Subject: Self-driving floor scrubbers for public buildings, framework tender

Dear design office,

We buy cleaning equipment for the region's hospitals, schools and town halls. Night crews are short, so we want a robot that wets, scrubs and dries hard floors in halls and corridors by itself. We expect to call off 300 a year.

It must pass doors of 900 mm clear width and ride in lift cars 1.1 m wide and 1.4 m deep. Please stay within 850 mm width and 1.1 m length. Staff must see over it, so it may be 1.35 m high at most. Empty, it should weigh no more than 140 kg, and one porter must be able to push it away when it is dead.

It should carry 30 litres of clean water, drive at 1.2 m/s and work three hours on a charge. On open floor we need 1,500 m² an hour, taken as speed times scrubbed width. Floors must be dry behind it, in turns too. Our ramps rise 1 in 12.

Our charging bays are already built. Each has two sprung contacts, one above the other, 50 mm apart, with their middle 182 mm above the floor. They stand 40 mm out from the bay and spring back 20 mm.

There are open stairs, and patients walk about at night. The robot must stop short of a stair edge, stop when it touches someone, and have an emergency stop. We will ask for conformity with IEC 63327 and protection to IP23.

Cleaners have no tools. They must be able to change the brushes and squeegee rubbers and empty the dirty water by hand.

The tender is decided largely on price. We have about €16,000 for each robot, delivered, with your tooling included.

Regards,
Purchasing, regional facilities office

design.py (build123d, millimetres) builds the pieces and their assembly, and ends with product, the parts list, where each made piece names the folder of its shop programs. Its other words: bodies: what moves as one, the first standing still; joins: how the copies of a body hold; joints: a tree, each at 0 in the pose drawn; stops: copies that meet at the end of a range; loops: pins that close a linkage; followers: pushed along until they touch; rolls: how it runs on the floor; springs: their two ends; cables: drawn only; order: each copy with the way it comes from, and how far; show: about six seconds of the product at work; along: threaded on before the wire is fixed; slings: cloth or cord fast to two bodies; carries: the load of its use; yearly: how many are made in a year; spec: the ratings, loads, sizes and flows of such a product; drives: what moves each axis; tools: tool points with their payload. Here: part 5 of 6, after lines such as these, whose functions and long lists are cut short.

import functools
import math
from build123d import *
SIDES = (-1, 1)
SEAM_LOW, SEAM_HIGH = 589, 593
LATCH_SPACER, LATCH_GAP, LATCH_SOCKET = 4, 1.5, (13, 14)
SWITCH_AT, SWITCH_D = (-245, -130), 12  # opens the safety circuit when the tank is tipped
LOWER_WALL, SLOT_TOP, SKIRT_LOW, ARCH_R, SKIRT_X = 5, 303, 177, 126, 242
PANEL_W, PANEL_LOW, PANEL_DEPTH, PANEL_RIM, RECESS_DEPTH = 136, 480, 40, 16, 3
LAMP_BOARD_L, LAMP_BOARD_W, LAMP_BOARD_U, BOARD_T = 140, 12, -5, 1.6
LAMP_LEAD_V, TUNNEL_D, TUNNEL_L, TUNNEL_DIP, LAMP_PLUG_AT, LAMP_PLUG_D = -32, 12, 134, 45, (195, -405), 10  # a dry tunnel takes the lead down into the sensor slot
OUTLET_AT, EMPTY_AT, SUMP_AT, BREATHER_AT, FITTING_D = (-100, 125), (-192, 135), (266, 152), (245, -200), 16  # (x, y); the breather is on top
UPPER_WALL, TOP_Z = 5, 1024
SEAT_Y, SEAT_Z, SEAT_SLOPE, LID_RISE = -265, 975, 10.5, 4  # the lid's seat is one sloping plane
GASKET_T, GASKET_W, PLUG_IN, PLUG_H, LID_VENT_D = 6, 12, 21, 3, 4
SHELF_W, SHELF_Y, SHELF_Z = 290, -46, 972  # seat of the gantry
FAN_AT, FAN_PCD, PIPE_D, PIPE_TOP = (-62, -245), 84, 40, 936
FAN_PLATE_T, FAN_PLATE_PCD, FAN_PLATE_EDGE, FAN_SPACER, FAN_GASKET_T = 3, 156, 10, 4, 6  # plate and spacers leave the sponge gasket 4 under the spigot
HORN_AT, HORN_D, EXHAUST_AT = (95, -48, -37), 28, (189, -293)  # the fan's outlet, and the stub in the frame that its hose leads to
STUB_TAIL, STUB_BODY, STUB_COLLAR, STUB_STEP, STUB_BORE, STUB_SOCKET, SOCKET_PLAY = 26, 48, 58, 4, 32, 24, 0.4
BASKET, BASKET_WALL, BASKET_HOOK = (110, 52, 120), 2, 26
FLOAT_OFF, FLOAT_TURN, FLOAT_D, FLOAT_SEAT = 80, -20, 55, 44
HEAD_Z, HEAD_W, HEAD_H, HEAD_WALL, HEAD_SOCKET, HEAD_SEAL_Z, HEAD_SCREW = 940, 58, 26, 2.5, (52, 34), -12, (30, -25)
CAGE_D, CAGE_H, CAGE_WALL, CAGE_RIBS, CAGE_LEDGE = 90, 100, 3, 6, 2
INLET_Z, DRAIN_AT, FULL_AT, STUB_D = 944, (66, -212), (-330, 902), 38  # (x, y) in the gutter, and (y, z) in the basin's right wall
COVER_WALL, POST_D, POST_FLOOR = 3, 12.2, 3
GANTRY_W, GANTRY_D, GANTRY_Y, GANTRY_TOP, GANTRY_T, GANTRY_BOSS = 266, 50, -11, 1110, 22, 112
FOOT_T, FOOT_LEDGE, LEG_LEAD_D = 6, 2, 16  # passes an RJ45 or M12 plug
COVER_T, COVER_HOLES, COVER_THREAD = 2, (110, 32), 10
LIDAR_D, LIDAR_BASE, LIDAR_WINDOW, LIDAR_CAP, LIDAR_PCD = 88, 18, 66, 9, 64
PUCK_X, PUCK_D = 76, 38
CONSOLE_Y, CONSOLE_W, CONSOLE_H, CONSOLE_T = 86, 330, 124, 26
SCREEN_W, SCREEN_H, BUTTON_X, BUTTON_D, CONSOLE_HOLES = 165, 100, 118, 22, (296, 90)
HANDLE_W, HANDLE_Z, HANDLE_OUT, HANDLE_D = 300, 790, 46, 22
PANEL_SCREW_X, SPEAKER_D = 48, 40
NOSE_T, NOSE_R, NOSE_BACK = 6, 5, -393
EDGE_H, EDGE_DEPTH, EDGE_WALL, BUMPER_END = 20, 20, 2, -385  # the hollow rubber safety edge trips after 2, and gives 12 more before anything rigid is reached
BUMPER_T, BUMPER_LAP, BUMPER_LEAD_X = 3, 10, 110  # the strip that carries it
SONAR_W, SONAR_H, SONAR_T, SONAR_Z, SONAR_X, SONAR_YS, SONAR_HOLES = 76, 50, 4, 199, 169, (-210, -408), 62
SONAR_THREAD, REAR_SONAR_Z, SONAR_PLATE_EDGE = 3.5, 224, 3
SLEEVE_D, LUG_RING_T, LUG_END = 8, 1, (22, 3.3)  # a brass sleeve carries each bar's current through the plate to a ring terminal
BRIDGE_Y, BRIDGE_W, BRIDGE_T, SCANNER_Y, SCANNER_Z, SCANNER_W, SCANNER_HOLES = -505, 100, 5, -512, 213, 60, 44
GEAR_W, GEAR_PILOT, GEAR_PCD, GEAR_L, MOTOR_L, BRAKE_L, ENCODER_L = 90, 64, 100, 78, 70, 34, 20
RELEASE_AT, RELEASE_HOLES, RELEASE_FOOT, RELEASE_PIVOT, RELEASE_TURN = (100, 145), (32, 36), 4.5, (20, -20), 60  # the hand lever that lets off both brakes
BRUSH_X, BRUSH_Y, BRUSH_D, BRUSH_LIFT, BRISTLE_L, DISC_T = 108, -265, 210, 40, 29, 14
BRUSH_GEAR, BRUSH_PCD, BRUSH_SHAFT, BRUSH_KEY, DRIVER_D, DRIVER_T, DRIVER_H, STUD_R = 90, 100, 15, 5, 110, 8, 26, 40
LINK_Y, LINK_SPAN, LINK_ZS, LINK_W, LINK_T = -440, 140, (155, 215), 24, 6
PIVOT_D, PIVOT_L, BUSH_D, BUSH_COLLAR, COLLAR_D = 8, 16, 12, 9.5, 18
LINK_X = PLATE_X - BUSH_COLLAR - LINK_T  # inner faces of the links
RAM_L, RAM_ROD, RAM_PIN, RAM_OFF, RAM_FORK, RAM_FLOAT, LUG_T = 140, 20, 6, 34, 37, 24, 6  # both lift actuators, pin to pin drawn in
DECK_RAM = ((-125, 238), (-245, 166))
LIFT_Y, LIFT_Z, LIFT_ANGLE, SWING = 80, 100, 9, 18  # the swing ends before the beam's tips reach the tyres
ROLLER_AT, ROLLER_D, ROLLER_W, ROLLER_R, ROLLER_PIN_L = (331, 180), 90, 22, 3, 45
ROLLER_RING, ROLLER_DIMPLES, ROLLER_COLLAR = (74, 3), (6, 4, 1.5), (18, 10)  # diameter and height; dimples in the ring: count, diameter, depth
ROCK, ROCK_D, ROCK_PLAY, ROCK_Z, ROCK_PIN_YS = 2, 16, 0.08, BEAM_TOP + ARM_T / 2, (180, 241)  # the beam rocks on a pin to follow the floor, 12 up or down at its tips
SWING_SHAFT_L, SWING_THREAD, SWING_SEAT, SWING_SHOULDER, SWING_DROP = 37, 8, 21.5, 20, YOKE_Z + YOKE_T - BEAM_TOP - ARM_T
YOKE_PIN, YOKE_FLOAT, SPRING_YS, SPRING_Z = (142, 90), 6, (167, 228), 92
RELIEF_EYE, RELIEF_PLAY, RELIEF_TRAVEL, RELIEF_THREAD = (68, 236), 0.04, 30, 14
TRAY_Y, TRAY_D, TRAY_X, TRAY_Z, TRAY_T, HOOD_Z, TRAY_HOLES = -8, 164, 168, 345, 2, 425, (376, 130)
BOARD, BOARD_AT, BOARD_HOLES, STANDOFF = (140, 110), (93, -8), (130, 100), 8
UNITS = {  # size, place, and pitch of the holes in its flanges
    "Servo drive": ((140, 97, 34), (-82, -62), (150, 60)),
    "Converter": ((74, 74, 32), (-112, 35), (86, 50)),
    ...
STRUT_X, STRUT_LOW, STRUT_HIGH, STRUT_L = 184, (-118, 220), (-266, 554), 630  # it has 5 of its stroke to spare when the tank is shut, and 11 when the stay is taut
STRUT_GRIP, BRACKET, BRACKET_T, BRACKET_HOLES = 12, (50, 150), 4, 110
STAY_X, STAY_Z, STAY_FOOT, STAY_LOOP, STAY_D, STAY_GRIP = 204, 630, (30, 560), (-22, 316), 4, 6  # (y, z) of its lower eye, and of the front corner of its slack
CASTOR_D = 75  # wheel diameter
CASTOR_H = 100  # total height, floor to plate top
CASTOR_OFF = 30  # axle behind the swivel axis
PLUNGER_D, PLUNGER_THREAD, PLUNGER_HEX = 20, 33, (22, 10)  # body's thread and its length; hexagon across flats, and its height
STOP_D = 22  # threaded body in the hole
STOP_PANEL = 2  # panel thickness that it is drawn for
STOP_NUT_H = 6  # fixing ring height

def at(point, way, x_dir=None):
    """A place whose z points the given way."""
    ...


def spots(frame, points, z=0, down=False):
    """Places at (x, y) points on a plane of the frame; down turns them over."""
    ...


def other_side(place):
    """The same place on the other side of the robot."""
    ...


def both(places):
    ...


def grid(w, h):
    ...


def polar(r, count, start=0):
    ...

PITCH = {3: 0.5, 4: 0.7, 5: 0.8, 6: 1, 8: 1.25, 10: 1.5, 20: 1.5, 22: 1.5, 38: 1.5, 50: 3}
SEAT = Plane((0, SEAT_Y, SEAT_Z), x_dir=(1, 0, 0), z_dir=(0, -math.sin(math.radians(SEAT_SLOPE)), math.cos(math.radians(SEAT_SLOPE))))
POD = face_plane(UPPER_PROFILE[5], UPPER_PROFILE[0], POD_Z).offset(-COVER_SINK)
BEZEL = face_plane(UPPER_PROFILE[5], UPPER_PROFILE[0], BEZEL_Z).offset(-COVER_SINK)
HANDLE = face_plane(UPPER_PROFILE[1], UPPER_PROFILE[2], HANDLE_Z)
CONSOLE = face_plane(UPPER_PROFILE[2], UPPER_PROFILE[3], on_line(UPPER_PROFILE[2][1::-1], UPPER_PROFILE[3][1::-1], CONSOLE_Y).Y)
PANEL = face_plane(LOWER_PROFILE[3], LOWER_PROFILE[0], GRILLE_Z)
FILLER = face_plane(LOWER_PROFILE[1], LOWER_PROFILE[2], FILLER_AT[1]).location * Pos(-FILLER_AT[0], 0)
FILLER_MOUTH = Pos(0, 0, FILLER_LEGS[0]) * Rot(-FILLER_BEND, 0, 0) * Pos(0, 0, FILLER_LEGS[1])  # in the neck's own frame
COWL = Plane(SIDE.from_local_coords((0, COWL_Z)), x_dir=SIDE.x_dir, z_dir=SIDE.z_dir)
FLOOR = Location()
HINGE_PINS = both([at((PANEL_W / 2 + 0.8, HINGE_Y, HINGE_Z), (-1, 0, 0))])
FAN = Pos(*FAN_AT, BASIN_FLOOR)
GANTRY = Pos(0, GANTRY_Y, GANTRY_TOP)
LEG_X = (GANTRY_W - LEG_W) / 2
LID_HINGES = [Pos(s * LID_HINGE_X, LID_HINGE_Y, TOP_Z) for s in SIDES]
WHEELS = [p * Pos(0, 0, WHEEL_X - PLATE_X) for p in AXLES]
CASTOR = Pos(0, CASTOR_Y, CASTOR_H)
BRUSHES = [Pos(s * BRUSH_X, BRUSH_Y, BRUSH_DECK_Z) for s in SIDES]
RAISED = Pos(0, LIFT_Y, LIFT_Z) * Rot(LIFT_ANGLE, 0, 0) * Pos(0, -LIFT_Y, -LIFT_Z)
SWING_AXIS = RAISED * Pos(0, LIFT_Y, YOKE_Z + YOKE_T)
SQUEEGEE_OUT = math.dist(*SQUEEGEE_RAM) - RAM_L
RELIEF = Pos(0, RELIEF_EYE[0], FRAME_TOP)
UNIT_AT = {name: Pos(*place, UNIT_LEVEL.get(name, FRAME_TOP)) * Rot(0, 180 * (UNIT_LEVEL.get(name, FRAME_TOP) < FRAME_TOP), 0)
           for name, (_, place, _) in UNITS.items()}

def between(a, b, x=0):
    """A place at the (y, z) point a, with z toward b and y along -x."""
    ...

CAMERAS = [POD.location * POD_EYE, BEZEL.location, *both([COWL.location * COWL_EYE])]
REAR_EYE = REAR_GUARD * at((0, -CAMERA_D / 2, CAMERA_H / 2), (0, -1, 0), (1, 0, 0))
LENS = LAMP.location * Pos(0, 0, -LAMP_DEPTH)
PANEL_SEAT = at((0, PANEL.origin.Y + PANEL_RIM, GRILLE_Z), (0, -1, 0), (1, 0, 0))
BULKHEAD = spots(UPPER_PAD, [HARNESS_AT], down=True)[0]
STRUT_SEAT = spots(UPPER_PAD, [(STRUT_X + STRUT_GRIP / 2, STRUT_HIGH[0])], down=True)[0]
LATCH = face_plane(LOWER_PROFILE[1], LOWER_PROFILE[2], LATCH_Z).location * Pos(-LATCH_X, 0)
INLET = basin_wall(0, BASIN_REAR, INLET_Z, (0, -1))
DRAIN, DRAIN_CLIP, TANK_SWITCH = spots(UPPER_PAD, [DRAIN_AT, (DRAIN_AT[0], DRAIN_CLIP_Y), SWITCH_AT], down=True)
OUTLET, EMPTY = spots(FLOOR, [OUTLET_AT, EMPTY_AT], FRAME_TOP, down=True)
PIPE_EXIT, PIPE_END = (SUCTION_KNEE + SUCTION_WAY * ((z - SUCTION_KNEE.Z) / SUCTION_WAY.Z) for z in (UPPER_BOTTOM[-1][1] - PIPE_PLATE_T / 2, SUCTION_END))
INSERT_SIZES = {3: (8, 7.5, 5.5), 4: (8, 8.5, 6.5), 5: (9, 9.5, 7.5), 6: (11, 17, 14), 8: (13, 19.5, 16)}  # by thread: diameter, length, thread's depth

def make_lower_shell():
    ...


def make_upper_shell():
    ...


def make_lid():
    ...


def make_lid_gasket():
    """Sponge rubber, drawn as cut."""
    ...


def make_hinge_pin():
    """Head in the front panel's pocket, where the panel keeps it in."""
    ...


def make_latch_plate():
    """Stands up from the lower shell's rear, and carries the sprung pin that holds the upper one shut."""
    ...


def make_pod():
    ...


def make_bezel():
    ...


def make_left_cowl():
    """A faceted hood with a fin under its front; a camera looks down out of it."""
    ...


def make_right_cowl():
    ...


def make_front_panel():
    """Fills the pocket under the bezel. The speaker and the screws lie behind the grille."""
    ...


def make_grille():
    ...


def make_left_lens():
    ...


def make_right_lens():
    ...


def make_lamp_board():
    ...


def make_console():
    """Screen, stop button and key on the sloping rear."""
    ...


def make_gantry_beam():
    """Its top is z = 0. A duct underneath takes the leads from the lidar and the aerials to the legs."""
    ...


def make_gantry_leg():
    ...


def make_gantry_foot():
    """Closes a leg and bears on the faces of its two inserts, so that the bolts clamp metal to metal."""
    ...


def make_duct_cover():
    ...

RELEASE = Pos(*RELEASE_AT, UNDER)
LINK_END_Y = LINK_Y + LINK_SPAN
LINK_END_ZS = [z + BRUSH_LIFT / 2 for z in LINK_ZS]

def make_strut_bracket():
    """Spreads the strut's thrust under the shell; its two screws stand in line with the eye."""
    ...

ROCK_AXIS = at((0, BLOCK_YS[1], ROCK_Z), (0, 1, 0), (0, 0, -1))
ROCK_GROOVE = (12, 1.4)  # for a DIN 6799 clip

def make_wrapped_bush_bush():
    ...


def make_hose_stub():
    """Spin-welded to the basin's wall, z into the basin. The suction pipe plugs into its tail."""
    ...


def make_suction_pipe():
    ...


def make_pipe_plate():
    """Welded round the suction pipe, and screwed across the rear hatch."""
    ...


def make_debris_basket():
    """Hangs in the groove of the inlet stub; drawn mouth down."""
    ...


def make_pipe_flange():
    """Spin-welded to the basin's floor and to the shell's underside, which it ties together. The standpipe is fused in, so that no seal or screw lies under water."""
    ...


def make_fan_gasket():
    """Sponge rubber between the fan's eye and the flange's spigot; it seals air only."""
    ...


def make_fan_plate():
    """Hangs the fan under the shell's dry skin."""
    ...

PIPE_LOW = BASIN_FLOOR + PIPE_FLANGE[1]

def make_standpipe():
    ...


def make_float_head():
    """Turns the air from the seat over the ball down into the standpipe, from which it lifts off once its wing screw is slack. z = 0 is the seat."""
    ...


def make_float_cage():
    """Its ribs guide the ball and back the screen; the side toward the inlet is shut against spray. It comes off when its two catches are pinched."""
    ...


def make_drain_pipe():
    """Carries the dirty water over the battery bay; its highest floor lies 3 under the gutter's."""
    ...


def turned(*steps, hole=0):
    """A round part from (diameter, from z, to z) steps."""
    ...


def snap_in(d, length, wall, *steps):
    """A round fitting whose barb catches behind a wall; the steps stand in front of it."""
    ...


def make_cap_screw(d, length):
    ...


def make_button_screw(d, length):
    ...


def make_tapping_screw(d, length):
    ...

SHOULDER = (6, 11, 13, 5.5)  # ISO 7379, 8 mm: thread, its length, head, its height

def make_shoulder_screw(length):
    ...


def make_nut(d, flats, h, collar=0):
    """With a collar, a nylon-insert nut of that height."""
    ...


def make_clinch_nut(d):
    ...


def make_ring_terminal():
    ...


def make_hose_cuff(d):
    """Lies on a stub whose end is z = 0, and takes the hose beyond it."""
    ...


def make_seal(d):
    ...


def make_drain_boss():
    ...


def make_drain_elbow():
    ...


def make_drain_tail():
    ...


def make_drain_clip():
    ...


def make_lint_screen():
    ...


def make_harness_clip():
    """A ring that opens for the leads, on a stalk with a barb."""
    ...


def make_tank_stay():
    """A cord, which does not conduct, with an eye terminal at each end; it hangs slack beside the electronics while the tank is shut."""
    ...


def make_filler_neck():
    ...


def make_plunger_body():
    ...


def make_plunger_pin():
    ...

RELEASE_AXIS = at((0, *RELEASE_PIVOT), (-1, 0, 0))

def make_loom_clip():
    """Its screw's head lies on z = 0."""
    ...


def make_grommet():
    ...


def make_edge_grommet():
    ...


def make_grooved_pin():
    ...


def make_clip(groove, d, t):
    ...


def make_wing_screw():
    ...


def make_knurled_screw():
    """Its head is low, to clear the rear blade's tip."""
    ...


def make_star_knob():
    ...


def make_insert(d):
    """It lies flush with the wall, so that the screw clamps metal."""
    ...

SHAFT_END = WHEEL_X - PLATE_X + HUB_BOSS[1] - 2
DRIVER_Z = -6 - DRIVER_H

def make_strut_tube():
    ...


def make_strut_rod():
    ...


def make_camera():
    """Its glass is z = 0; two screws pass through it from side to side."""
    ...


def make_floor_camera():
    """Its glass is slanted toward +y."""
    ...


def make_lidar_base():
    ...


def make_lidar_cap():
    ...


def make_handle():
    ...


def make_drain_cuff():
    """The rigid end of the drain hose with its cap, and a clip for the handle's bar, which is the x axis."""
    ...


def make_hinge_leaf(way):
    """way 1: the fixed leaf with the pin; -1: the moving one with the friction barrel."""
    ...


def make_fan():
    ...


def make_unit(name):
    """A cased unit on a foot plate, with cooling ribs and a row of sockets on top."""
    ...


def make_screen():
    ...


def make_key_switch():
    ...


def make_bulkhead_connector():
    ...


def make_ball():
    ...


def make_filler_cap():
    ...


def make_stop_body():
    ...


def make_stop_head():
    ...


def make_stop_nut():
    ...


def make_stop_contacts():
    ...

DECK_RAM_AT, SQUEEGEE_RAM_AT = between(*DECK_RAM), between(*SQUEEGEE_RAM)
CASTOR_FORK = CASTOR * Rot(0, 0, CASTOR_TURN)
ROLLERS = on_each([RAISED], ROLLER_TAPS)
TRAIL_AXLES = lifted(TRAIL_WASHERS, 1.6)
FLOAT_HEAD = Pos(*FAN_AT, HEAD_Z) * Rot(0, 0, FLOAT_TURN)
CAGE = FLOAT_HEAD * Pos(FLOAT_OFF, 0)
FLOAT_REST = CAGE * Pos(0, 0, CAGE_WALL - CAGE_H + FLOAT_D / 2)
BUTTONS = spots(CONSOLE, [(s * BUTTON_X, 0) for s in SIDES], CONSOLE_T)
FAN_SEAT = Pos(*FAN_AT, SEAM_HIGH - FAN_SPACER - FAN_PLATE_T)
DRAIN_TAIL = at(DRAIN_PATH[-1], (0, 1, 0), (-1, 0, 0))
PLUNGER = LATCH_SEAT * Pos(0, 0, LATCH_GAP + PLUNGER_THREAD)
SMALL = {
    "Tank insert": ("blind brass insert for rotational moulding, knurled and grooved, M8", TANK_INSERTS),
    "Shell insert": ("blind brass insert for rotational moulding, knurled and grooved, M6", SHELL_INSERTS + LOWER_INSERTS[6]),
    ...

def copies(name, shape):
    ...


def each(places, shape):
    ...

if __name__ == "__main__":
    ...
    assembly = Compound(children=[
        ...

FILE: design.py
        UNIT_AT["Fuse box"] * make_unit("Fuse box"),  # Fuse box-1
        UNIT_AT["Isolator"] * make_unit("Isolator"),  # Isolator-1
        UNIT_AT["Safety relay"] * make_unit("Safety relay"),  # Safety relay-1
        UNIT_AT["Computer"] * make_unit("Computer"),  # Computer-1
        UNIT_AT["Pump"] * make_unit("Pump"),  # Pump-1
        UNIT_AT["Valve"] * make_unit("Valve"),  # Valve-1
        UNIT_AT["Charge diode"] * make_unit("Charge diode"),  # Charge diode-1
        FLOOR * make_lower_shell(),  # Lower shell-1
        OUTLET * turned((15.8, -7, 0), (32, 0, 4), (22, 4, 14), (44, 14, 58), (8, 58, 72), hole=5),  # Strainer-1
        FILLER * make_filler_neck(),  # Filler neck-1
        FILLER * FILLER_MOUTH * Pos(0, 0, -24) * make_filler_cap(),  # Filler cap-1
        LATCH * Pos(0, 0, LATCH_SPACER) * make_latch_plate(),  # Latch plate-1
        PLUNGER * make_plunger_body(),  # Latch body-1
        PLUNGER * make_plunger_pin(),  # Latch pin-1
        LENS * make_left_lens(),  # Left lens-1
        other_side(LENS) * make_right_lens(),  # Right lens-1
        *each(both([LENS * Pos(-LAMP_BOARD_U, 0, 0)]), make_lamp_board()),  # Lamp board
        PANEL_SEAT * make_front_panel(),  # Front panel-1
        PANEL.location * Pos(0, 0, -RECESS_DEPTH) * make_grille(),  # Grille-1
        PANEL.location * Pos(0, 0, -RECESS_DEPTH - COVER_WALL) * turned((SPEAKER_D, -4, 0), (24, -15, -4)),  # Speaker-1
        *each(HINGE_PINS, make_hinge_pin()),  # Hinge pin
        between(STRUT_HIGH, STRUT_LOW, STRUT_X + 6) * make_strut_tube(),  # Strut tube-1
        between(STRUT_LOW, STRUT_HIGH, STRUT_X + 6) * make_strut_rod(),  # Strut rod-1
        FLOOR * make_upper_shell(),  # Upper shell-1
        BULKHEAD * make_bulkhead_connector(),  # Bulkhead connector-1
        STRUT_SEAT * make_strut_bracket(),  # Strut bracket-1
        FLOOR * make_tank_stay(),  # Tank stay-1
        FLOOR * make_lid(),  # Lid-1
        SEAT.location * Pos(0, 0, LID_RISE - GASKET_T) * make_lid_gasket(),  # Lid gasket-1
        *each(LID_HINGES, make_hinge_leaf(1)),  # Hinge fixed leaf
        *each(LID_HINGES, make_hinge_leaf(-1)),  # Hinge moving leaf
        POD.location * make_pod(),  # Pod-1
        BEZEL.location * make_bezel(),  # Bezel-1
        COWL.location * make_left_cowl(),  # Left cowl-1
        other_side(COWL.location) * make_right_cowl(),  # Right cowl-1
        *each(CAMERAS[1:], make_camera()),  # Camera
        *each([CAMERAS[0], REAR_EYE], make_floor_camera()),  # Floor camera
        GANTRY * make_gantry_beam(),  # Gantry beam-1
        *each([Pos(s * LEG_X, GANTRY_Y, SHELF_Z + FOOT_T) for s in SIDES], make_gantry_leg()),  # Gantry leg
        *each([Pos(s * LEG_X, GANTRY_Y, SHELF_Z) for s in SIDES], make_gantry_foot()),  # Gantry foot
        GANTRY * Pos(0, 0, -GANTRY_T - COVER_T) * make_duct_cover(),  # Duct cover-1
        GANTRY * make_lidar_base(),  # Lidar base-1
        GANTRY * turned((LIDAR_D - 1, LIDAR_BASE, LIDAR_BASE + LIDAR_WINDOW)),  # Lidar window-1
        GANTRY * Pos(0, 0, LIDAR_BASE + LIDAR_WINDOW) * make_lidar_cap(),  # Lidar cap-1
        CONSOLE.location * make_console(),  # Console-1
        CONSOLE.location * Pos(0, 0, CONSOLE_T) * make_screen(),  # Screen-1
        BUTTONS[0] * make_stop_body(),  # Stop button body-1
        BUTTONS[0] * make_stop_head(),  # Stop button head-1
        BUTTONS[0] * Pos(0, 0, STOP_PANEL - COVER_WALL) * make_stop_nut(),  # Stop button nut-1
        BUTTONS[0] * make_stop_contacts(),  # Stop button contacts-1
        BUTTONS[1] * make_key_switch(),  # Key switch-1
        HANDLE.location * make_handle(),  # Handle-1
        HANDLE.location * Pos(-DRAIN_AT[0], 0, HANDLE_OUT) * make_drain_cuff(),  # Drain cuff-1
        DRAIN * make_drain_boss(),  # Drain boss-1
        DRAIN * make_drain_elbow(),  # Drain elbow-1
        FLOOR * make_drain_pipe(),  # Drain pipe-1
        DRAIN_TAIL * make_drain_tail(),  # Drain tail-1
        INLET * make_hose_stub(),  # Hose stub-1
        FLOOR * make_suction_pipe(),  # Suction pipe-1
        Pos(PIPE_EXIT) * make_pipe_plate(),  # Pipe plate-1

        INLET * at((0, BASKET_HOOK, STUB_STEP + BASKET[1] / 2), (0, -1, 0), (1, 0, 0)) * make_debris_basket(),  # Debris basket-1
        FAN_SEAT * make_fan_gasket(),  # Fan gasket-1
        FAN_SEAT * make_fan_plate(),  # Fan plate-1
        FAN_SEAT * make_fan(),  # Suction fan-1
        FAN * make_pipe_flange(),  # Pipe flange-1
        Pos(*FAN_AT, PIPE_LOW) * make_standpipe(),  # Standpipe-1
        FLOAT_HEAD * make_float_head(),  # Float head-1
        CAGE * make_float_cage(),  # Float cage-1
        CAGE * make_lint_screen(),  # Lint screen-1
        FLOAT_REST * make_ball(),  # Float ball-1
        *copies("Tank insert", make_insert(8)),  # Tank insert
        *copies("Shell insert", make_insert(6)),  # Shell insert
        *copies("Hinge insert", make_insert(4)),  # Hinge insert
        *copies("Tank washer", turned((24, 0, 2), hole=8.4)),  # Tank washer
        *copies("Tank bolt", make_cap_screw(8, 20)),  # Tank bolt
        *copies("Latch spacer", turned((20, 0, LATCH_SPACER), hole=6.4)),  # Latch spacer
        *copies("Latch screw", make_button_screw(6, 20)),  # Latch screw
        *copies("Latch nut", make_nut(PLUNGER_D, 30, 10)),  # Latch nut
        *copies("Tank switch", snap_in(SWITCH_D, 26, UPPER_WALL, (18, 0, 1.5), (8, 1.5, SEAM_HIGH - SEAM_LOW))),  # Tank switch
        *copies("Level switch", snap_in(FITTING_D, 20, UPPER_WALL, (26, 0, 4), (18, 4, 14))),  # Level switch
        *copies("Drain plug", turned((FITTING_D - 0.2, -LOWER_WALL, 0), (28, 0, 3), (18, 3, 10))),  # Drain plug
        *copies("Breather", turned((8, -8, 0), (14, 0, 2))),  # Breather
        *copies("Lamp plug", snap_in(LAMP_PLUG_D, 16, NOSE_T, (13, 0, 2), (LAMP_PLUG_D, 2, 22))),  # Lamp plug
        *copies("Pipe seal", make_seal(STUB_D)),  # Pipe seal
        *copies("Pipe screw", make_button_screw(6, 12)),  # Pipe screw
        *copies("Gantry bolt", make_cap_screw(6, 140)),  # Gantry bolt
        *copies("Handle screw", make_cap_screw(6, 25)),  # Handle screw
        *copies("Bracket screw", make_button_screw(6, 14)),  # Bracket screw
        *copies("Hinge screw", make_button_screw(4, 8)),  # Hinge screw
        *copies("Cover insert", make_insert(4)),  # Cover insert
        *copies("Cover screw", make_button_screw(4, 8)),  # Cover screw
        *copies("Camera insert", make_insert(3)),  # Camera insert
        *copies("Front camera screw", make_button_screw(3, 25)),  # Front camera screw
        *copies("Lens insert", make_insert(3)),  # Lens insert
        *copies("Lens screw", make_button_screw(3, 6)),  # Lens screw
        *copies("Camera screw", make_tapping_screw(2.9, 32)),  # Camera screw
        *copies("Lidar screw", make_button_screw(4, 30)),  # Lidar screw
        *copies("Duct screw", make_button_screw(4, 10)),  # Duct screw
        *copies("Fan screw", make_button_screw(5, 10)),  # Fan screw
        *copies("Fan insert", make_insert(5)),  # Fan insert
        *copies("Fan spacer", turned((12, 0, FAN_SPACER), hole=5.3)),  # Fan spacer
        *copies("Fan plate screw", make_button_screw(5, 14)),  # Fan plate screw
        *copies("Head seal", make_seal(PIPE_D)),  # Head seal
        *copies("Head insert", turned((6, -7, 0), hole=5)),  # Head insert
        *copies("Head screw", make_wing_screw()),  # Head screw
        *copies("Vacuum switch", snap_in(FITTING_D, 20, UPPER_WALL, (26, 0, 4), (22, 4, 10))),  # Vacuum switch
        *copies("Drain clip", make_drain_clip()),  # Drain clip
        *copies("Drain clip screw", make_button_screw(6, 14)),  # Drain clip screw
        *copies("Harness clip", make_harness_clip()),  # Harness clip
        *copies("Guard screw", make_button_screw(3, 25)),  # Guard screw
        *copies("Stay screw", make_shoulder_screw(STAY_GRIP)),  # Stay screw
        *copies("Relief bush", make_wrapped_bush_bush()),  # Relief bush
        *copies("Relief screw", make_button_screw(8, 16)),  # Relief screw
        *copies("Roller collar", turned((ROLLER_COLLAR[0], 0, ROLLER_COLLAR[1]), hole=8.4)),  # Roller collar
        *copies("Band screw", make_button_screw(5, 8)),  # Band screw
        *copies("Band nut", make_clinch_nut(5)),  # Band nut
        *copies("Dock nut", make_clinch_nut(3)),  # Dock nut
        *copies("Bay nut", make_clinch_nut(6)),  # Bay nut
        *copies("Hood nut", make_clinch_nut(4)),  # Hood nut
        *copies("Release screw", make_button_screw(4, 8)),  # Release screw
        *copies("Sonar screw", make_button_screw(3, 5)),  # Sonar screw
        *copies("Dock screw", make_button_screw(3, 6)),  # Dock screw
        *copies("Contact screw", make_button_screw(5, 8)),  # Contact screw
        *copies("Contact sleeve", turned((SLEEVE_D, -COVER_WALL, 0), hole=5.3)),  # Contact sleeve
        *copies("Ring terminal", make_ring_terminal()),  # Ring terminal
        *copies("Terminal screw", make_button_screw(5, 10)),  # Terminal screw
        *copies("Cradle screw", make_button_screw(4, 8)),  # Cradle screw
        *copies("Nose screw", make_button_screw(4, 10)),  # Nose screw
        *copies("Scanner screw", make_button_screw(4, 10)),  # Scanner screw
        *copies("Cliff screw", make_button_screw(4, 10)),  # Cliff screw
        *copies("Castor bolt", make_button_screw(8, 20)),  # Castor bolt
        *copies("Castor nut", make_nut(8, 13, 6.8, 9.2)),  # Castor nut
        *copies("Gearbox screw", make_cap_screw(6, 16)),  # Gearbox screw
        *copies("Wheel bolt", make_cap_screw(8, 20)),  # Wheel bolt
        *copies("Unit screw", make_button_screw(4, 8)),  # Unit screw
        *copies("Bay screw", make_button_screw(6, 12)),  # Bay screw
        *copies("Edge grommet", make_edge_grommet()),  # Edge grommet
        *copies("Computer standoff", turned((7.2, 0, STANDOFF + TRAY_T), hole=4)),  # Computer standoff
        *copies("Board standoff", turned((4.2, 0, STANDOFF + TRAY_T), hole=3)),  # Board standoff
        *copies("Board screw", make_button_screw(3, 8)),  # Board screw
        *copies("Motor screw", make_cap_screw(6, 20)),  # Motor screw
        *copies("Driver screw", make_cap_screw(6, 16)),  # Driver screw
        *copies("Driver washer", turned((22, 0, 2), hole=6.6)),  # Driver washer
        *copies("Brush magnet", turned((20, 0, 5))),  # Brush magnet
        *copies("Skirt screw", make_button_screw(4, 12)),  # Skirt screw
        *copies("Skirt nut", make_nut(4, 7, 3.2, 5)),  # Skirt nut
        *copies("Nozzle", turned((10, -14, 0), (15, 0, 18), hole=4)),  # Nozzle
        *copies("Pivot screw", make_shoulder_screw(PIVOT_L)),  # Pivot screw
        *copies("Jam nut", make_nut(6, 10, 3)),  # Jam nut
        *copies("Actuator pin", make_grooved_pin()),  # Actuator pin
        *copies("Actuator clip", make_clip(5, 11, 0.7)),  # Actuator clip
        *copies("Strut screw", make_shoulder_screw(STRUT_GRIP)),  # Strut screw
        *copies("Roller screw", make_shoulder_screw(ROLLER_PIN_L)),  # Roller screw
        *copies("Trail screw", make_shoulder_screw(25)),  # Trail screw
        *copies("Trail washer", turned((12, 0, 1.6), hole=6.4)),  # Trail washer
        *copies("Trail nut", make_nut(6, 10, 5.2)),  # Trail nut
        *copies("End blade washer", turned((9, 0, 0.8), hole=4.3)),  # End blade washer
        *copies("End blade screw", make_knurled_screw()),  # End blade screw
        *copies("Holder screw", make_cap_screw(6, 14)),  # Holder screw
        *copies("Rocker clip", make_clip(ROCK_GROOVE[0], 23, 1.3)),  # Rocker clip
        *copies("Trail bracket screw", make_button_screw(5, 12)),  # Trail bracket screw
        *copies("Wing screw", make_wing_screw()),  # Wing screw
        *copies("Star knob", make_star_knob()),  # Star knob
        *copies("Housing screw", make_cap_screw(4, 10)),  # Housing screw
        *copies("Swing washer", turned((SWING_SHOULDER, 0, 4), hole=8.4)),  # Swing washer
        *copies("Swing nut", make_nut(8, 13, 6.8, 9.2)),  # Swing nut
        *copies("Stop screw", make_cap_screw(8, 12)),  # Stop screw
        *copies("Spring post", turned((5, -5, 16), (8, 0, 2), (8, 14, 16))),  # Spring post
        *copies("Long spring post", turned((5, -5, 32), (8, 0, 17), (8, 30, 32))),  # Long spring post
        *copies("Buffer", turned((8, -8, 0), (20, 0, SEAM_HIGH - SEAM_LOW))),  # Buffer
        *copies("Deck grommet", make_grommet()),  # Deck grommet
        *copies("Exhaust cuff", make_hose_cuff(HORN_D)),  # Exhaust cuff
        *copies("Loom clip", make_loom_clip()),  # Loom clip
        *copies("Loom screw", make_button_screw(4, 6)),  # Loom screw
        *copies("Hose cuff", make_hose_cuff(STUB_D)),  # Hose cuff
        *copies("Lead bush", turned((5.6, -BUMPER_T, 0), (6.65, -2, -1), (11, 0, 3), hole=3)),  # Lead bush
        *copies("Aerial", turned((10, -10, 0), (24, 0, 5), (PUCK_D, 5, 13))),  # Aerial
        *copies("Key nut", turned((30, 0, 5), hole=BUTTON_D)),  # Key nut
    ])


# ---------------------------------------------------------------- The product

def made(material, finish, **more):
    return {"material": material, "finish": finish, **more}


def bought(name, material, finish, grams, threads=None):
    return {"bought": name, "material": material, "finish": finish, "grams": grams, **({"threads": threads} if threads else {})}


def thread(places, d, length, male=False, pitch=None):
    """Threads that run down the -z of each place."""
    return [{"male": male, "d": d, "pitch": pitch or PITCH[d], "from": list(p.position), "to": list((p * Pos(0, 0, -length)).position)} for p in places]


def shoulder_thread(length):
    return thread([Pos(0, 0, -length)], *SHOULDER[:2], male=True)


STEEL, STAINLESS, BLUE, ORANGE, DARK = "mild steel S235", "stainless steel 304", "#7fa8f5 plastic", "#f59a1e plastic", "#45464c paint"
FRAME_STEEL, BRIGHT, BLACK_STAINLESS = made(STEEL, "black paint"), made(STAINLESS, "stainless steel"), made(STAINLESS, "black paint")
MADE = {
    **{name: FRAME_STEEL for name in ("Frame deck", "Side plate", "Cross tube", "Castor carrier", "Nose bridge", "Lidar cradle", "Band lug", "Actuator lug",
                                      "Strut lug", "Squeegee hanger", "Battery chock", "Battery tie", "Strut bracket", "Grille")},
    **{name: BLACK_STAINLESS for name in ("Brush deck", "Deck rim", "Deck ear", "Deck lug", "Front strap")},
    **{name: BRIGHT for name in ("Skirt strap", "Link", "Lift yoke", "Yoke lug", "Swing arm", "Swing shaft", "Rear strap", "Left trail bracket",
                                 "Right trail bracket", "End washer", "Hinge pin", "Centring spring")},
    "Band": made(STEEL, DARK), "Bumper": made(STEEL, "#323236 paint"), "Nose plate": made("ABS", "#3c3d42 plastic"),
    "Charging plate": made("PC-ABS V0", "#1c1c1f plastic"), "Contact bar": made("brass C360", "nickel"),
    "Wheel hub": made("aluminium A356", "#c4c4c0 paint"), "Tyre": made("rubber NR", "#77777a rubber"),
    "Skirt": made("rubber EPDM", "black rubber"), "Battery pad": made("foam", "black foam"), "Pivot bush": made("acetal (POM)", "white plastic"),
    "Brush driver": made("aluminium 6061-T6", "aluminium"),
    "Swing housing": made("aluminium 6061-T6", "aluminium"), "Squeegee beam": made("aluminium A356", "#222326 paint"),
    "Rear blade": made("rubber NR", "#c8322a rubber"), "Front blade": made("rubber NR", "#2a2a2c rubber"),
    "Suction port": made("aluminium 6061-T6", "aluminium"), "Guide roller": made("acetal (POM)", "#b4b8b4 plastic"),
    "Electronics tray": made("aluminium 5052-H32", "aluminium"), "Electronics hood": made("aluminium 5052-H32", "aluminium"),
    "Control board": made("FR4", "green"), "Lamp board": made("FR4", "white"),
    "Lower shell": made("HDPE", BLUE), "Upper shell": made("HDPE", BLUE), "Lid": made("HDPE", "#8d8788 plastic"), "Lid gasket": made("foam", "black foam"),
    "Left lens": made("PC", "#f3dcb4 plastic"), "Right lens": made("PC", "#f3dcb4 plastic"), "Front panel": made("ABS", "#74747e plastic"),
    "Pod": made("ABS", ORANGE), "Bezel": made("ABS", ORANGE), "Left cowl": made("ABS", BLUE), "Right cowl": made("ABS", BLUE),
    "Console": made("ABS", "#45464c plastic"),
    "Gantry beam": made("aluminium 6061-T6", "#58595e paint"), "Gantry leg": made("aluminium 6063-T6", "#58595e paint"),
    "Duct cover": made("aluminium 5052-H32", "#58595e paint"),
    "Hose stub": made("HDPE", "white plastic"), "Debris basket": made("PP", "#d8b820 plastic"), "Fan gasket": made("foam", "black foam"),
    "Pipe flange": made("HDPE", "black plastic"), "Standpipe": made("HDPE", "black plastic"), "Float head": made("PA12", "grey plastic"),
    "Float cage": made("PA12", "grey plastic"),
    **{name: BRIGHT for name in ("Rocker pin", "Left beam holder", "Right beam holder", "Suction pipe", "Pipe plate", "Latch plate")},
    "Rocker block": made("brass C360", "brass"), "End blade": made("rubber NR", "#2a2a2c rubber"), "Exhaust stub": FRAME_STEEL,
    "Gantry foot": made("aluminium 5052-H32", "#58595e paint"), "Drain pipe": made("HDPE", "black plastic"),
    **{name: FRAME_STEEL for name in ("Fan plate", "Sonar plate", "Relief sleeve")}, "Relief rod": BRIGHT, "Relief lug": BRIGHT,
    "Relief spring": made("spring steel", "zinc steel")}

A2 = {"material": "stainless steel", "finish": "stainless steel"}
WHEEL_DRIVE = "brushless servo gear motor 24 V 250 W, planetary 25:1, 120 rpm, 17 N m, spring brake with release for a Bowden cable, 2500-line encoder, IP65"
BRUSH_DRIVE = "brushless gear motor with built-in driver 24 V 150 W, 15:1, 200 rpm, 6 N m, IP65"
RAM = "electric linear actuator 24 V, 750 N, 10 mm/s, stroke 40, self-locking, with adjustable end switches"
CASTOR_UNIT = "heavy-duty swivel castor, top plate 100 x 85, 75 x 32 polyurethane on cast iron, ball bearings, 180 kg"
LATCH_UNIT = "index plunger M20x1.5, pin 12, travel 12, no rest position"
RELEASE_UNIT = "over-centre hand lever with twin Bowden cables and microswitch"
LIDAR, BRUSH = "16-line lidar 88 mm, 12 V 9 W, Ethernet", "disc brush 210 mm, nylon, three studs and a steel keeper ring"
STOP_BUTTON = "emergency stop button 22 mm, 40 mm head, twist release, 2 NC"
STRUT, LID_HINGE = "gas spring with eyes 8/18, stroke 270, length 630, 200 N, damped both ways", "torque hinge 40 x 50, 2 N m, for M4"
BOUGHT = {
    "Wheel gearbox": bought(WHEEL_DRIVE, "steel", "aluminium", 1900, thread(spots(FLOOR, polar(GEAR_PCD / 2, 4, 45)), 6, 13)),
    "Wheel motor": bought(WHEEL_DRIVE, "aluminium", "black paint", 1600), "Wheel brake": bought(WHEEL_DRIVE, "steel", "zinc steel", 650),
    "Wheel encoder": bought(WHEEL_DRIVE, "plastic", "black plastic", 80),
    "Wheel shaft": bought(WHEEL_DRIVE, "steel", "steel", 280, thread([Pos(0, 0, SHAFT_END)], 8, 19)),
    "Wheel key": bought("parallel key DIN 6885 A 6 x 6 x 25", "steel", "steel", 7),
    "Brush key": bought("parallel key DIN 6885 A 5 x 5 x 18", "steel", "steel", 3),
    "Brush gearbox": bought(BRUSH_DRIVE, "steel", "aluminium", 2100, thread(spots(FLOOR, polar(BRUSH_PCD / 2, 4, 45)), 6, 13)),
    "Brush motor": bought(BRUSH_DRIVE, "aluminium", "black paint", 1900),
    "Brush shaft": bought(BRUSH_DRIVE, "steel", "steel", 130, thread(spots(FLOOR, [(0, 0)], DRIVER_Z + 2, down=True), 6, 16)),
    "Brush disc": bought(BRUSH, "PP and steel", "#303034 plastic", 520), "Bristles": bought(BRUSH, "nylon bristle", "#4a4a50 plastic", 180),
    "Actuator case": bought(RAM, "aluminium", "aluminium", 620), "Actuator rod": bought(RAM, "stainless steel", "chrome", 160),
    "Castor plate": bought(CASTOR_UNIT, "zinc steel", "zinc steel", 310), "Castor fork": bought(CASTOR_UNIT, "zinc steel", "zinc steel", 420),
    "Castor wheel": bought(CASTOR_UNIT, "polyurethane", "#38383c plastic", 380),
    "Latch body": bought(LATCH_UNIT, "zinc steel", "zinc steel", 66, thread([Pos(0, 0, -1)], PLUNGER_D, PLUNGER_THREAD - 1, male=True)),
    "Latch pin": bought(LATCH_UNIT, "steel pin with a PA6 knob", "black plastic", 66),
    "Brake release base": bought(RELEASE_UNIT, "zinc steel", "zinc steel", 260), "Brake release lever": bought(RELEASE_UNIT, "zinc steel", "red plastic", 80),
    "Trail wheel": bought("wheel 50 x 18, polyurethane on nylon, 8 mm plain bore", "PA6", "#38383c plastic", 35),
    "Bearing outer ring": {"bought": "BEARING 6202", **A2}, "Bearing inner ring": {"bought": "BEARING 6202", **A2},
    "Strut tube": bought(STRUT, "steel", "black paint", 250), "Strut rod": bought(STRUT, "steel", "chrome", 140),
    "Hinge fixed leaf": bought(LID_HINGE, "zinc", "#8d8788 paint", 22), "Hinge moving leaf": bought(LID_HINGE, "zinc", "#8d8788 paint", 20),
    "Lidar base": bought(LIDAR, "aluminium", "aluminium", 300, thread(spots(FLOOR, polar(LIDAR_PCD / 2, 4, 45), down=True), 4, 8)),
    "Lidar window": bought(LIDAR, "PC", "#0c0c10 plastic", 430), "Lidar cap": bought(LIDAR, "aluminium", "aluminium", 70),
    "Low lidar": bought("2D lidar 60 mm, 270 degrees, 12 V 3 W, Ethernet", "PC", "#0c0c10 plastic", 170,
                        thread(spots(FLOOR, grid(SCANNER_HOLES, SCANNER_HOLES), down=True), 4, 8)),
    "Camera": bought("depth camera 76 x 22 x 22, USB 3, 5 V 2 W", "aluminium", "#141418 paint", 60),
    "Floor camera": bought("time-of-flight guard camera 76 x 22 x 30, field 90 x 70 degrees, 12 V 4 W, IP65, with its own check for drops and obstacles, "
                           "two stop outputs within 60 ms, and Ethernet on an M12 plug", "aluminium", "#141418 paint", 80),
    "Tank stay": bought("lanyard of 4 mm braided UHMWPE cord with two 8 mm eye terminals, 607 between centres, breaks at 5 kN", "cord", "black plastic", 14),
    "Lint screen": bought(f"float screen, sleeve {CAGE_D} x {CAGE_H - CAGE_WALL} of 0.5 mm stainless mesh", "stainless steel", "stainless steel", 15),
    "Sonar": bought("twin ultrasonic range sensor 76 x 50, 12 V 0.2 W, RS-485, IP67", "ABS", "#141418 plastic", 45,
                    thread(spots(FLOOR, [(s * SONAR_HOLES / 2, 0) for s in SIDES], down=True), 3, SONAR_THREAD)),
    "Cliff sensor": bought("multi-zone time-of-flight floor sensor with bracket, 45 degree field, 12 V 0.5 W, RS-485, IP67", "ABS", "#141418 plastic", 55),
    "Bumper switch": bought(f"self-adhesive safety edge {EDGE_H} x {EDGE_DEPTH}, 950 mm, with 8k2 end resistor, IP67", "rubber EPDM", "#28282c rubber", 190),
    "Battery": bought("LiFePO4 battery 25.6 V 60 Ah, IP65, with protection board, thermistor and 100 A terminal fuse", "ABS", "#26282c plastic", 14500),
    "Servo drive": bought("dual servo drive 24 V, 2 x 15 A, 30 A peak, CAN, with brake outputs, and two-channel inputs for safe torque off, safe stop "
                          "and safe direction", "aluminium", "black paint", 450),
    "Converter": bought("DC-DC converter 24 V to 12 V, 10 A, IP67", "aluminium", "aluminium", 280),
    "Contactor": bought("sealed DC contactor 100 A, coil 24 V 4 W, with mirror contact", "PBT", "black plastic", 210),
    "Precharge resistor": bought("aluminium-housed resistor 22 ohm 50 W", "aluminium", "aluminium", 35),
    "Fuse box": bought("sealed blade fuse box IP67 with gasketed lid and cable seals, two banks of 6 ways with minus bus, 32 V 100 A", "PBT", "black plastic", 220),
    "Isolator": bought("sealed battery isolator switch 48 V 150 A, IP67, surface mounting with enclosed terminals", "PBT", "#c0281e plastic", 150),
    "Safety relay": bought("configurable two-channel safety relay 24 V 2 W, 20 ms, with inputs for a stop circuit, an 8k2 safety edge, two guards and contactor "
                           "feedback, and four outputs", "PBT", "#d8b820 plastic", 180),
    "Computer": bought("fanless navigation computer 12 V 30 W, with inertial sensor, CAN, Ethernet, USB 3, 4G and Wi-Fi", "aluminium", "#3a3c42 paint", 900),
    "Pump": bought("diaphragm pump 24 V 20 W, 1.5 L/min, one inlet and two outlets for 8 mm tube", "PP", "black plastic", 520),
    "Valve": bought("water solenoid valve 2/2, closed at rest, 24 V 5 W, 8 mm ports", "PA6", "white plastic", 110),
    "Charge diode": bought("ideal diode module 60 V 50 A, potted", "aluminium", "black paint", 70),
    "Suction fan": bought("brushless tangential bypass vacuum fan with built-in driver 24 V 350 W, 13 kPa, 130 mm", "aluminium", "zinc steel", 1500,
                          thread(spots(FLOOR, polar(FAN_PCD / 2, 3)), 5, 12)),
    "Strainer": bought("spin-weld tank outlet with stainless strainer, for 8 mm tube", "HDPE", "white plastic", 60),
    "Drain boss": bought("flush spin-weld tank boss with 40 mm fusion socket", "HDPE", "white plastic", 12),
    "Drain elbow": bought("fusion elbow 40 mm with collar", "HDPE", "black plastic", 40),
    "Drain tail": bought("butt-fusion hose tail 40 mm, barbed for a 38 mm hose", "HDPE", "black plastic", 14),
    "Filler neck": bought("spin-weld filler neck 50 mm with swivel elbow and screen", "HDPE", "#303034 plastic", 65, thread([FILLER_MOUTH], 50, 18, male=True)),
    "Filler cap": bought("tank cap 50 mm with gasket and duckbill vent", "PP", "#303034 plastic", 25, thread(spots(FLOOR, [(0, 0)], 8, down=True), 50, 16)),
    "Speaker": bought("waterproof speaker 40 mm, 4 ohm 3 W", "ABS", "black plastic", 35),
    "Screen": bought("7 inch touch screen 12 V 5 W, with adhesive front gasket, IP65", "glass", "#0c0c10 plastic", 330),
    "Stop button body": bought(STOP_BUTTON, "PA6", "black plastic", 14, thread([Pos(0, 0, -0.5)], STOP_D, 12.5, male=True)),
    "Stop button head": bought(STOP_BUTTON, "PA6", "red plastic", 14),
    "Stop button nut": bought(STOP_BUTTON, "PA6", "grey plastic", 4, thread([Pos(0, 0, -STOP_PANEL)], STOP_D, STOP_NUT_H)),
    "Stop button contacts": bought(STOP_BUTTON, "PA6", "grey plastic", 28),
    "Key switch": bought("key switch 22 mm, 24 V 10 A", "zinc", "chrome", 70, thread([FLOOR], BUTTON_D, 44, male=True)),
    "Handle": bought("tubular handle, 300 mm centres, front fixing M6", "aluminium", "black paint", 260),
    "Drain cuff": bought("drain hose wand 38 x 220 with sealing cap and spring clip", "TPE", "black plastic", 130),
    "Bulkhead connector": bought("keyed hybrid bulkhead connector with plug, power, USB, Ethernet and coax, flanged, for a 32 mm hole", "PA6", "black plastic",
                                 45),
    "Float ball": bought(f"thick-walled hollow float ball {FLOAT_D} mm", "PP", "white plastic", 65)}
SMALL_DATA = {  # what the standard tables don't give: material, finish, grams, threads
    **{f"{name} insert": ("brass", "brass", grams, thread([FLOOR], d, INSERT_SIZES[d][2]))
       for name, d, grams in (("Tank", 8, 12), ("Shell", 6, 9), ("Fan", 5, 3), ("Hinge", 4, 2), ("Cover", 4, 2), ("Lens", 3, 2), ("Camera", 3, 2))},
    **{name: ("stainless steel", "stainless steel", grams, shoulder_thread(length)) for name, length, grams in
       (("Pivot screw", PIVOT_L, 14), ("Strut screw", STRUT_GRIP, 12), ("Roller screw", ROLLER_PIN_L, 25), ("Trail screw", 25, 17), ("Stay screw", STAY_GRIP, 10))},
    **{name: ("stainless steel", "stainless steel", 7, thread([FLOOR], 5, 12, male=True)) for name in ("Wing screw", "Head screw")},
    "End blade screw": ("stainless steel", "stainless steel", 6, thread([FLOOR], 4, 12, male=True)),
    "Star knob": ("PA6 and steel", "#d8b820 plastic", 30, thread([FLOOR], 8, 20, male=True)),
    **{name: ("stainless steel", "stainless steel", 5, thread([FLOOR], 5, 5, male=True)) for name in ("Spring post", "Long spring post")},
    "Actuator pin": ("stainless steel", "stainless steel", 7),
    **{name: ("stainless steel", "stainless steel", 5) for name in ("Driver washer", "Swing washer", "Tank washer")},
    "Latch spacer": ("stainless steel", "stainless steel", 9), "Latch nut": ("stainless steel", "stainless steel", 36, thread([Pos(0, 0, 10)], PLUNGER_D, 10)),
    "Tank switch": ("PA6", "black plastic", 8), "Level switch": ("PP", "black plastic", 15), "Drain plug": ("HDPE", "black plastic", 5),
    "Breather": ("TPE", "black plastic", 1), "Lamp plug": ("PA6", "black plastic", 5),
    "Nozzle": ("PP", "white plastic", 4, thread([FLOOR], 10, 14, male=True, pitch=1)),
    "Buffer": ("rubber", "black rubber", 2), "Deck grommet": ("rubber", "black rubber", 4), "Lead bush": ("rubber", "black rubber", 1),
    "Exhaust cuff": ("rubber EPDM", "black rubber", 35), "Edge grommet": ("rubber", "black rubber", 4), "Hose cuff": ("rubber EPDM", "black rubber", 45),
    "Fan spacer": ("stainless steel", "stainless steel", 3), "Roller collar": ("stainless steel", "stainless steel", 16),
    "Vacuum switch": ("PP", "black plastic", 15), "Drain clip": ("PP", "black plastic", 9), "Harness clip": ("PA6", "white plastic", 3),
    "Relief bush": ("steel, lined with bronze and PTFE", "steel", 3),
    "Loom clip": ("PA6", "black plastic", 2.5), "Contact sleeve": ("brass", "brass", 0.7), "Ring terminal": ("copper, tinned", "tin", 2),
    "Aerial": ("ABS", "#1c1c20 plastic", 30, thread([FLOOR], 10, 10, male=True)), "Key nut": ("PA6", "black plastic", 3, thread([Pos(0, 0, 5)], BUTTON_D, 5))}
PIECES = {**{name: {"folder": name.lower().replace(" ", "_"), **data} for name, data in MADE.items()}, **BOUGHT,
          **{name: bought(what, *SMALL_DATA[name]) if name in SMALL_DATA else {"bought": what, **(A2 if what.startswith("ISO") else {})}
             for name, (what, _) in SMALL.items()},
          **{name: {"bought": SMALL[name][0], **A2, "finish": "blackened steel"} for name in ("Nose screw", "Dock screw")}}


def n(name, *numbers):
    """Names of copies; all of a small part's, or the first of another, if no numbers are given."""
    return [f"{name}-{k}" for k in numbers or (range(1, len(SMALL[name][1]) + 1) if name in SMALL else [1])]


def ones(*names):
    return [copy for name in names for copy in n(name)]


def span(first, count):
    return range(first, first + count)


def unit_screws(*units):
    return [k for unit in units for k in span(4 * list(UNITS).index(unit) + 1, 4)]


HANDS = {"right": 1, "left": 2}
LINK_NAMES = ["right lower link", "right upper link", "left lower link", "left upper link"]
BODIES = {
    "frame": n("Frame deck"),
    **{f"{hand} wheel": [f"{name}-{k}" for name in ("Wheel shaft", "Wheel key", "Wheel hub", "Tyre", "End washer", "Wheel bolt")] for hand, k in HANDS.items()},
    "castor fork": n("Castor fork"), "castor wheel": n("Castor wheel"),
    **{name: n("Link", k) + n("Pivot bush", k, k + 4) for k, name in enumerate(LINK_NAMES, 1)},
    "deck": ones("Brush deck", "Deck rim", "Skirt", "Skirt strap", "Deck lug", "Motor screw", "Skirt screw", "Skirt nut", "Nozzle") + n("Deck ear", 1, 2)
    + n("Brush gearbox", 1, 2) + n("Brush motor", 1, 2) + n("Pivot screw", *span(5, 4)) + n("Jam nut", *span(5, 4)),
    **{f"{hand} brush": [f"{name}-{k}" for name in ("Brush shaft", "Brush key", "Brush driver", "Brush disc", "Bristles", "Driver screw", "Driver washer")]
       + n("Brush magnet", *span(3 * k - 2, 3)) for hand, k in HANDS.items()},
    **{f"{name} actuator{part}": n(piece, k) + n("Actuator pin", 2 * k - j) + n("Actuator clip", 2 * k - j)
       for k, name in enumerate(("deck", "squeegee"), 1) for part, piece, j in (("", "Actuator case", 1), (" rod", "Actuator rod", 0))},
    "relief rod": ones("Relief rod", "Relief lug", "Relief screw") + n("End washer", 3),
    "yoke": ones("Lift yoke", "Yoke lug", "Swing housing", "Housing screw", "Long spring post", "Centring spring") + n("Bearing outer ring", 1, 2)
    + n("Pivot screw", 9, 10) + n("Jam nut", 9, 10),
    "swing arm": ones("Swing arm", "Swing shaft", "Swing washer", "Swing nut", "Stop screw", "Rocker pin", "Rocker clip") + n("Bearing inner ring", 1, 2),
    "squeegee": ones("Rocker block", "Spring post", "Left beam holder", "Right beam holder", "Holder screw", "Squeegee beam", "Rear blade", "Front blade",
                     "Rear strap", "Front strap", "Suction port", "End blade washer", "End blade screw", "Left trail bracket", "Right trail bracket",
                     "Trail bracket screw", "Trail screw", "Trail washer", "Trail nut", "Roller screw", "Roller collar", "Wing screw", "Star knob")
    + n("End blade", 1, 2) + n("Hose cuff", 3),
    **{f"{hand} roller": n("Guide roller", k) for hand, k in HANDS.items()}, **{f"{hand} trail wheel": n("Trail wheel", k) for hand, k in HANDS.items()},
    "strut rod": n("Strut rod"), "strut tube": n("Strut tube"),
    "tank": ones("Upper shell", "Strut bracket", "Bracket screw", "Pod", "Bezel", "Left cowl", "Right cowl", "Camera screw", "Camera insert",
                 "Front camera screw", "Gantry beam", "Gantry bolt", "Duct cover", "Duct screw",
                 "Lidar base", "Lidar window", "Lidar cap", "Lidar screw", "Aerial", "Console", "Screen", "Stop button body", "Stop button nut",
                 "Stop button contacts", "Key switch", "Key nut", "Bulkhead connector", "Handle", "Handle screw", "Drain cuff", "Debris basket",
                 "Suction fan", "Fan screw", "Fan gasket", "Fan plate", "Fan insert", "Fan spacer", "Fan plate screw", "Pipe flange", "Standpipe",
                 "Float head", "Head seal", "Head insert", "Head screw", "Float cage", "Lint screen", "Vacuum switch", "Buffer", "Hose stub",
                 "Drain boss", "Drain elbow", "Drain pipe", "Drain tail", "Drain clip", "Drain clip screw", "Harness clip", "Guard screw",
                 "Suction pipe", "Pipe plate", "Pipe seal", "Pipe screw", "Tank switch") + n("Strut screw", 2) + n("Strut lug", 2) + n("Stay screw", 1)
                 + n("Shell insert", *span(1, 12)) + n("Camera", 1, 2, 3) + n("Level switch", 1) + n("Exhaust cuff", 1)
                 + n("Jam nut", 12) + n("Cover screw", *span(1, 14)) + n("Cover insert", *span(1, 14))
    + [copy for name in ("Hinge insert", "Hinge screw") for copy in n(name, *span(1, 4))]
    + [copy for name in ("Gantry leg", "Gantry foot", "Hinge fixed leaf", "Hose cuff", "Floor camera") for copy in n(name, 1, 2)],
    "lid": ones("Lid", "Lid gasket") + n("Hinge moving leaf", 1, 2) + n("Hinge insert", *span(5, 4)) + n("Hinge screw", *span(5, 4)),
    "float": n("Float ball"), "stop button": n("Stop button head"), "latch": n("Latch pin"), "brake release": n("Brake release lever")}


def join(how, piece, others):
    return [[other, piece, how] for other in others]


IN_LOWER = ones("Tank insert", "Lens insert") + n("Cover insert", 15, 16) + n("Shell insert", *span(13, 3))
IN_UPPER = ones("Camera insert", "Fan insert") + n("Shell insert", *span(1, 12)) + n("Hinge insert", *span(1, 4)) + n("Cover insert", *span(1, 14))
IN_LID = n("Hinge insert", *span(5, 4))
JOINS = [  # the moulded-in inserts are captive: the wall fills the groove of each
    *join("weld", "Frame deck-1", n("Side plate", 1, 2) + n("Sonar plate", 1, 2) + n("Squeegee hanger", 1, 2) + n("Battery chock", 1, 2)
          + ones("Actuator lug", "Strut lug", "Exhaust stub", "Relief sleeve")), ["Strut lug-2", "Strut bracket-1", "weld"],  # MIG fillets
    *(j for k in (1, 2) for j in join("weld", f"Side plate-{k}", ones("Cross tube", "Castor carrier", "Nose bridge") + n("Band lug", k))),
    *join("weld", "Band-1", n("Bumper")), *join("glue", "Bumper-1", n("Bumper switch")),
    *join("weld", "Brush deck-1", ones("Deck rim", "Deck lug") + n("Deck ear", 1, 2)), *join("weld", "Lift yoke-1", n("Yoke lug")),
    *join("weld", "Swing arm-1", ones("Swing shaft", "Rocker pin")), ["Pipe plate-1", "Suction pipe-1", "weld"], ["Relief lug-1", "Relief rod-1", "weld"],
    *([f"Gantry foot-{k}", f"Gantry leg-{k}", "weld"] for k in (1, 2)),  # TIG
    *join("weld", "Lower shell-1", ones("Strainer", "Filler neck", "Drain plug")), *join("weld", "Upper shell-1", ones("Hose stub", "Drain boss", "Pipe flange")),  # spin welds
    ["Standpipe-1", "Pipe flange-1", "weld"], ["Drain elbow-1", "Drain boss-1", "weld"], *join("weld", "Drain pipe-1", ones("Drain elbow", "Drain tail")),  # heat fusion
    *join("press", "Relief sleeve-1", n("Relief bush")), *join("press", "Float head-1", n("Head insert")),
    *join("press", "Lower shell-1", n("Breather")), *join("press", "Upper shell-1", n("Buffer")),
    *join("snap", "Lower shell-1", n("Level switch", 2)), *join("snap", "Upper shell-1", ones("Tank switch", "Vacuum switch", "Harness clip") + n("Level switch", 1)),
    *join("press", "Bumper-1", n("Lead bush")), *join("snap", "Nose plate-1", n("Lamp plug")),
    *(j for k in span(1, 4) for j in join("press", f"Link-{k}", n("Pivot bush", k, k + 4))),
    *([f"Pivot bush-{k + 8}", f"Squeegee hanger-{k}", "press"] for k in (1, 2)),
    *join("press", "Frame deck-1", ones("Deck grommet", "Band nut", "Bay nut")), *join("press", "Band-1", n("Dock nut")),
    *join("press", "Electronics hood-1", n("Hood nut")),
    *join("press", "Electronics tray-1", ones("Board standoff", "Computer standoff", "Edge grommet")), ["Suction port-1", "Squeegee beam-1", "glue"],
    *join("glue", "Battery tie-1", n("Battery pad", 1, 2)), ["Fan gasket-1", "Suction fan-1", "glue"],
    *([f"Hose cuff-{k}", stub, "clamp"] for k, stub in enumerate(ones("Suction pipe", "Drain tail", "Suction port"), 1)),
    ["Exhaust cuff-1", "Suction fan-1", "clamp"], ["Exhaust cuff-2", "Exhaust stub-1", "clamp"],
    *([f"Tyre-{k}", f"Wheel hub-{k}", "overmould"] for k in (1, 2)),
    *(j for k in (1, 2) for j in join("glue", f"Brush driver-{k}", n("Brush magnet", *span(3 * k - 2, 3)))
      + join("magnet", f"Brush magnet-{3 * k}", n("Brush disc", k))),
    ["Lamp board-1", "Right lens-1", "glue"], ["Lamp board-2", "Left lens-1", "glue"], *join("glue", "Front panel-1", ones("Grille", "Speaker")),
    ["Screen-1", "Console-1", "glue"], ["Lid gasket-1", "Lid-1", "press"],  # the gasket is stretched by 1.1% round the lid's plug
    ["Float cage-1", "Float head-1", "snap"], ["Debris basket-1", "Hose stub-1", "rests"],
    ["Drain cuff-1", "Handle-1", "clamp"], ["Drain pipe-1", "Drain clip-1", "snap"]]

X_AXIS, UP, DOWN, FRONT, REAR = [1, 0, 0], [0, 0, 1], [0, 0, -1], [0, -1, 0], [0, 1, 0]


def way(place):
    return [round(v, 6) for v in Plane(place).z_dir]


def joint(name, on, moves, place, kind="hinge", **more):
    """A joint about or along the z of a place."""
    return {"name": name, "type": kind, "on": on, "moves": moves, "at": list(place.position), "axis": way(place), **more}


def level(x, y, z):
    return at((x, y, z), X_AXIS)


DECK_STROKE = math.dist(DECK_RAM[0], (DECK_RAM[1][0], DECK_RAM[1][1] - BRUSH_LIFT)) - RAM_L
SQUEEGEE_STROKE = math.dist(RELIEF_EYE, YOKE_PIN) - RAM_L - SQUEEGEE_OUT
FLOAT_RISE = HEAD_Z - math.sqrt(FLOAT_D ** 2 - FLOAT_SEAT ** 2) / 2 - FLOAT_REST.position.Z
LINK_MID = LINK_X + LINK_T / 2
JOINTS = [
    *(joint(f"{hand} wheel", "frame", f"{hand} wheel", level(*WHEELS[k - 1].position)) for hand, k in HANDS.items()),
    joint("castor swivel", "frame", "castor fork", CASTOR),
    joint("castor wheel", "castor fork", "castor wheel", CASTOR_FORK * at((-CASTOR_OFF, 0, CASTOR_D / 2 - CASTOR_H), REAR)),
    joint("deck actuator eye", "frame", "deck actuator", level(0, *DECK_RAM[0])),
    joint("deck lift", "deck actuator", "deck actuator rod", DECK_RAM_AT, "slide", range=[0, DECK_STROKE]),
    *(joint(name, "frame", name, level(SIDES[k // 2] * LINK_MID, LINK_Y, LINK_ZS[k % 2])) for k, name in enumerate(LINK_NAMES)),
    joint("deck pivot", LINK_NAMES[0], "deck", level(-LINK_MID, LINK_END_Y, LINK_END_ZS[0])),
    *(joint(f"{hand} brush", "deck", f"{hand} brush", BRUSHES[k - 1]) for hand, k in HANDS.items()),
    joint("squeegee relief", "frame", "relief rod", RELIEF * Rot(180, 0, 0), "slide", range=[0, RELIEF_TRAVEL], after={"squeegee lift": -SQUEEGEE_OUT}),
    joint("squeegee actuator eye", "relief rod", "squeegee actuator", level(0, *RELIEF_EYE)),
    joint("squeegee lift", "squeegee actuator", "squeegee actuator rod", SQUEEGEE_RAM_AT, "slide", range=[-SQUEEGEE_OUT, SQUEEGEE_STROKE]),
    joint("yoke pivot", "frame", "yoke", level(0, LIFT_Y, LIFT_Z)),
    joint("squeegee swing", "yoke", "swing arm", SWING_AXIS, range=[-SWING, SWING], after={"squeegee lift": SQUEEGEE_STROKE}),

    joint("squeegee rock", "swing arm", "squeegee", RAISED * ROCK_AXIS, range=[-ROCK, ROCK], holds_by="load"),
    *(joint(f"{hand} roller", "squeegee", f"{hand} roller", ROLLERS[k - 1]) for hand, k in HANDS.items()),
    *(joint(f"{hand} trail wheel", "squeegee", f"{hand} trail wheel", TRAIL_AXLES[k - 1]) for hand, k in HANDS.items()),
    joint("brake release", "frame", "brake release", RELEASE * RELEASE_AXIS, range=[0, RELEASE_TURN], holds_by=ones("Brake release base", "Brake release lever")),
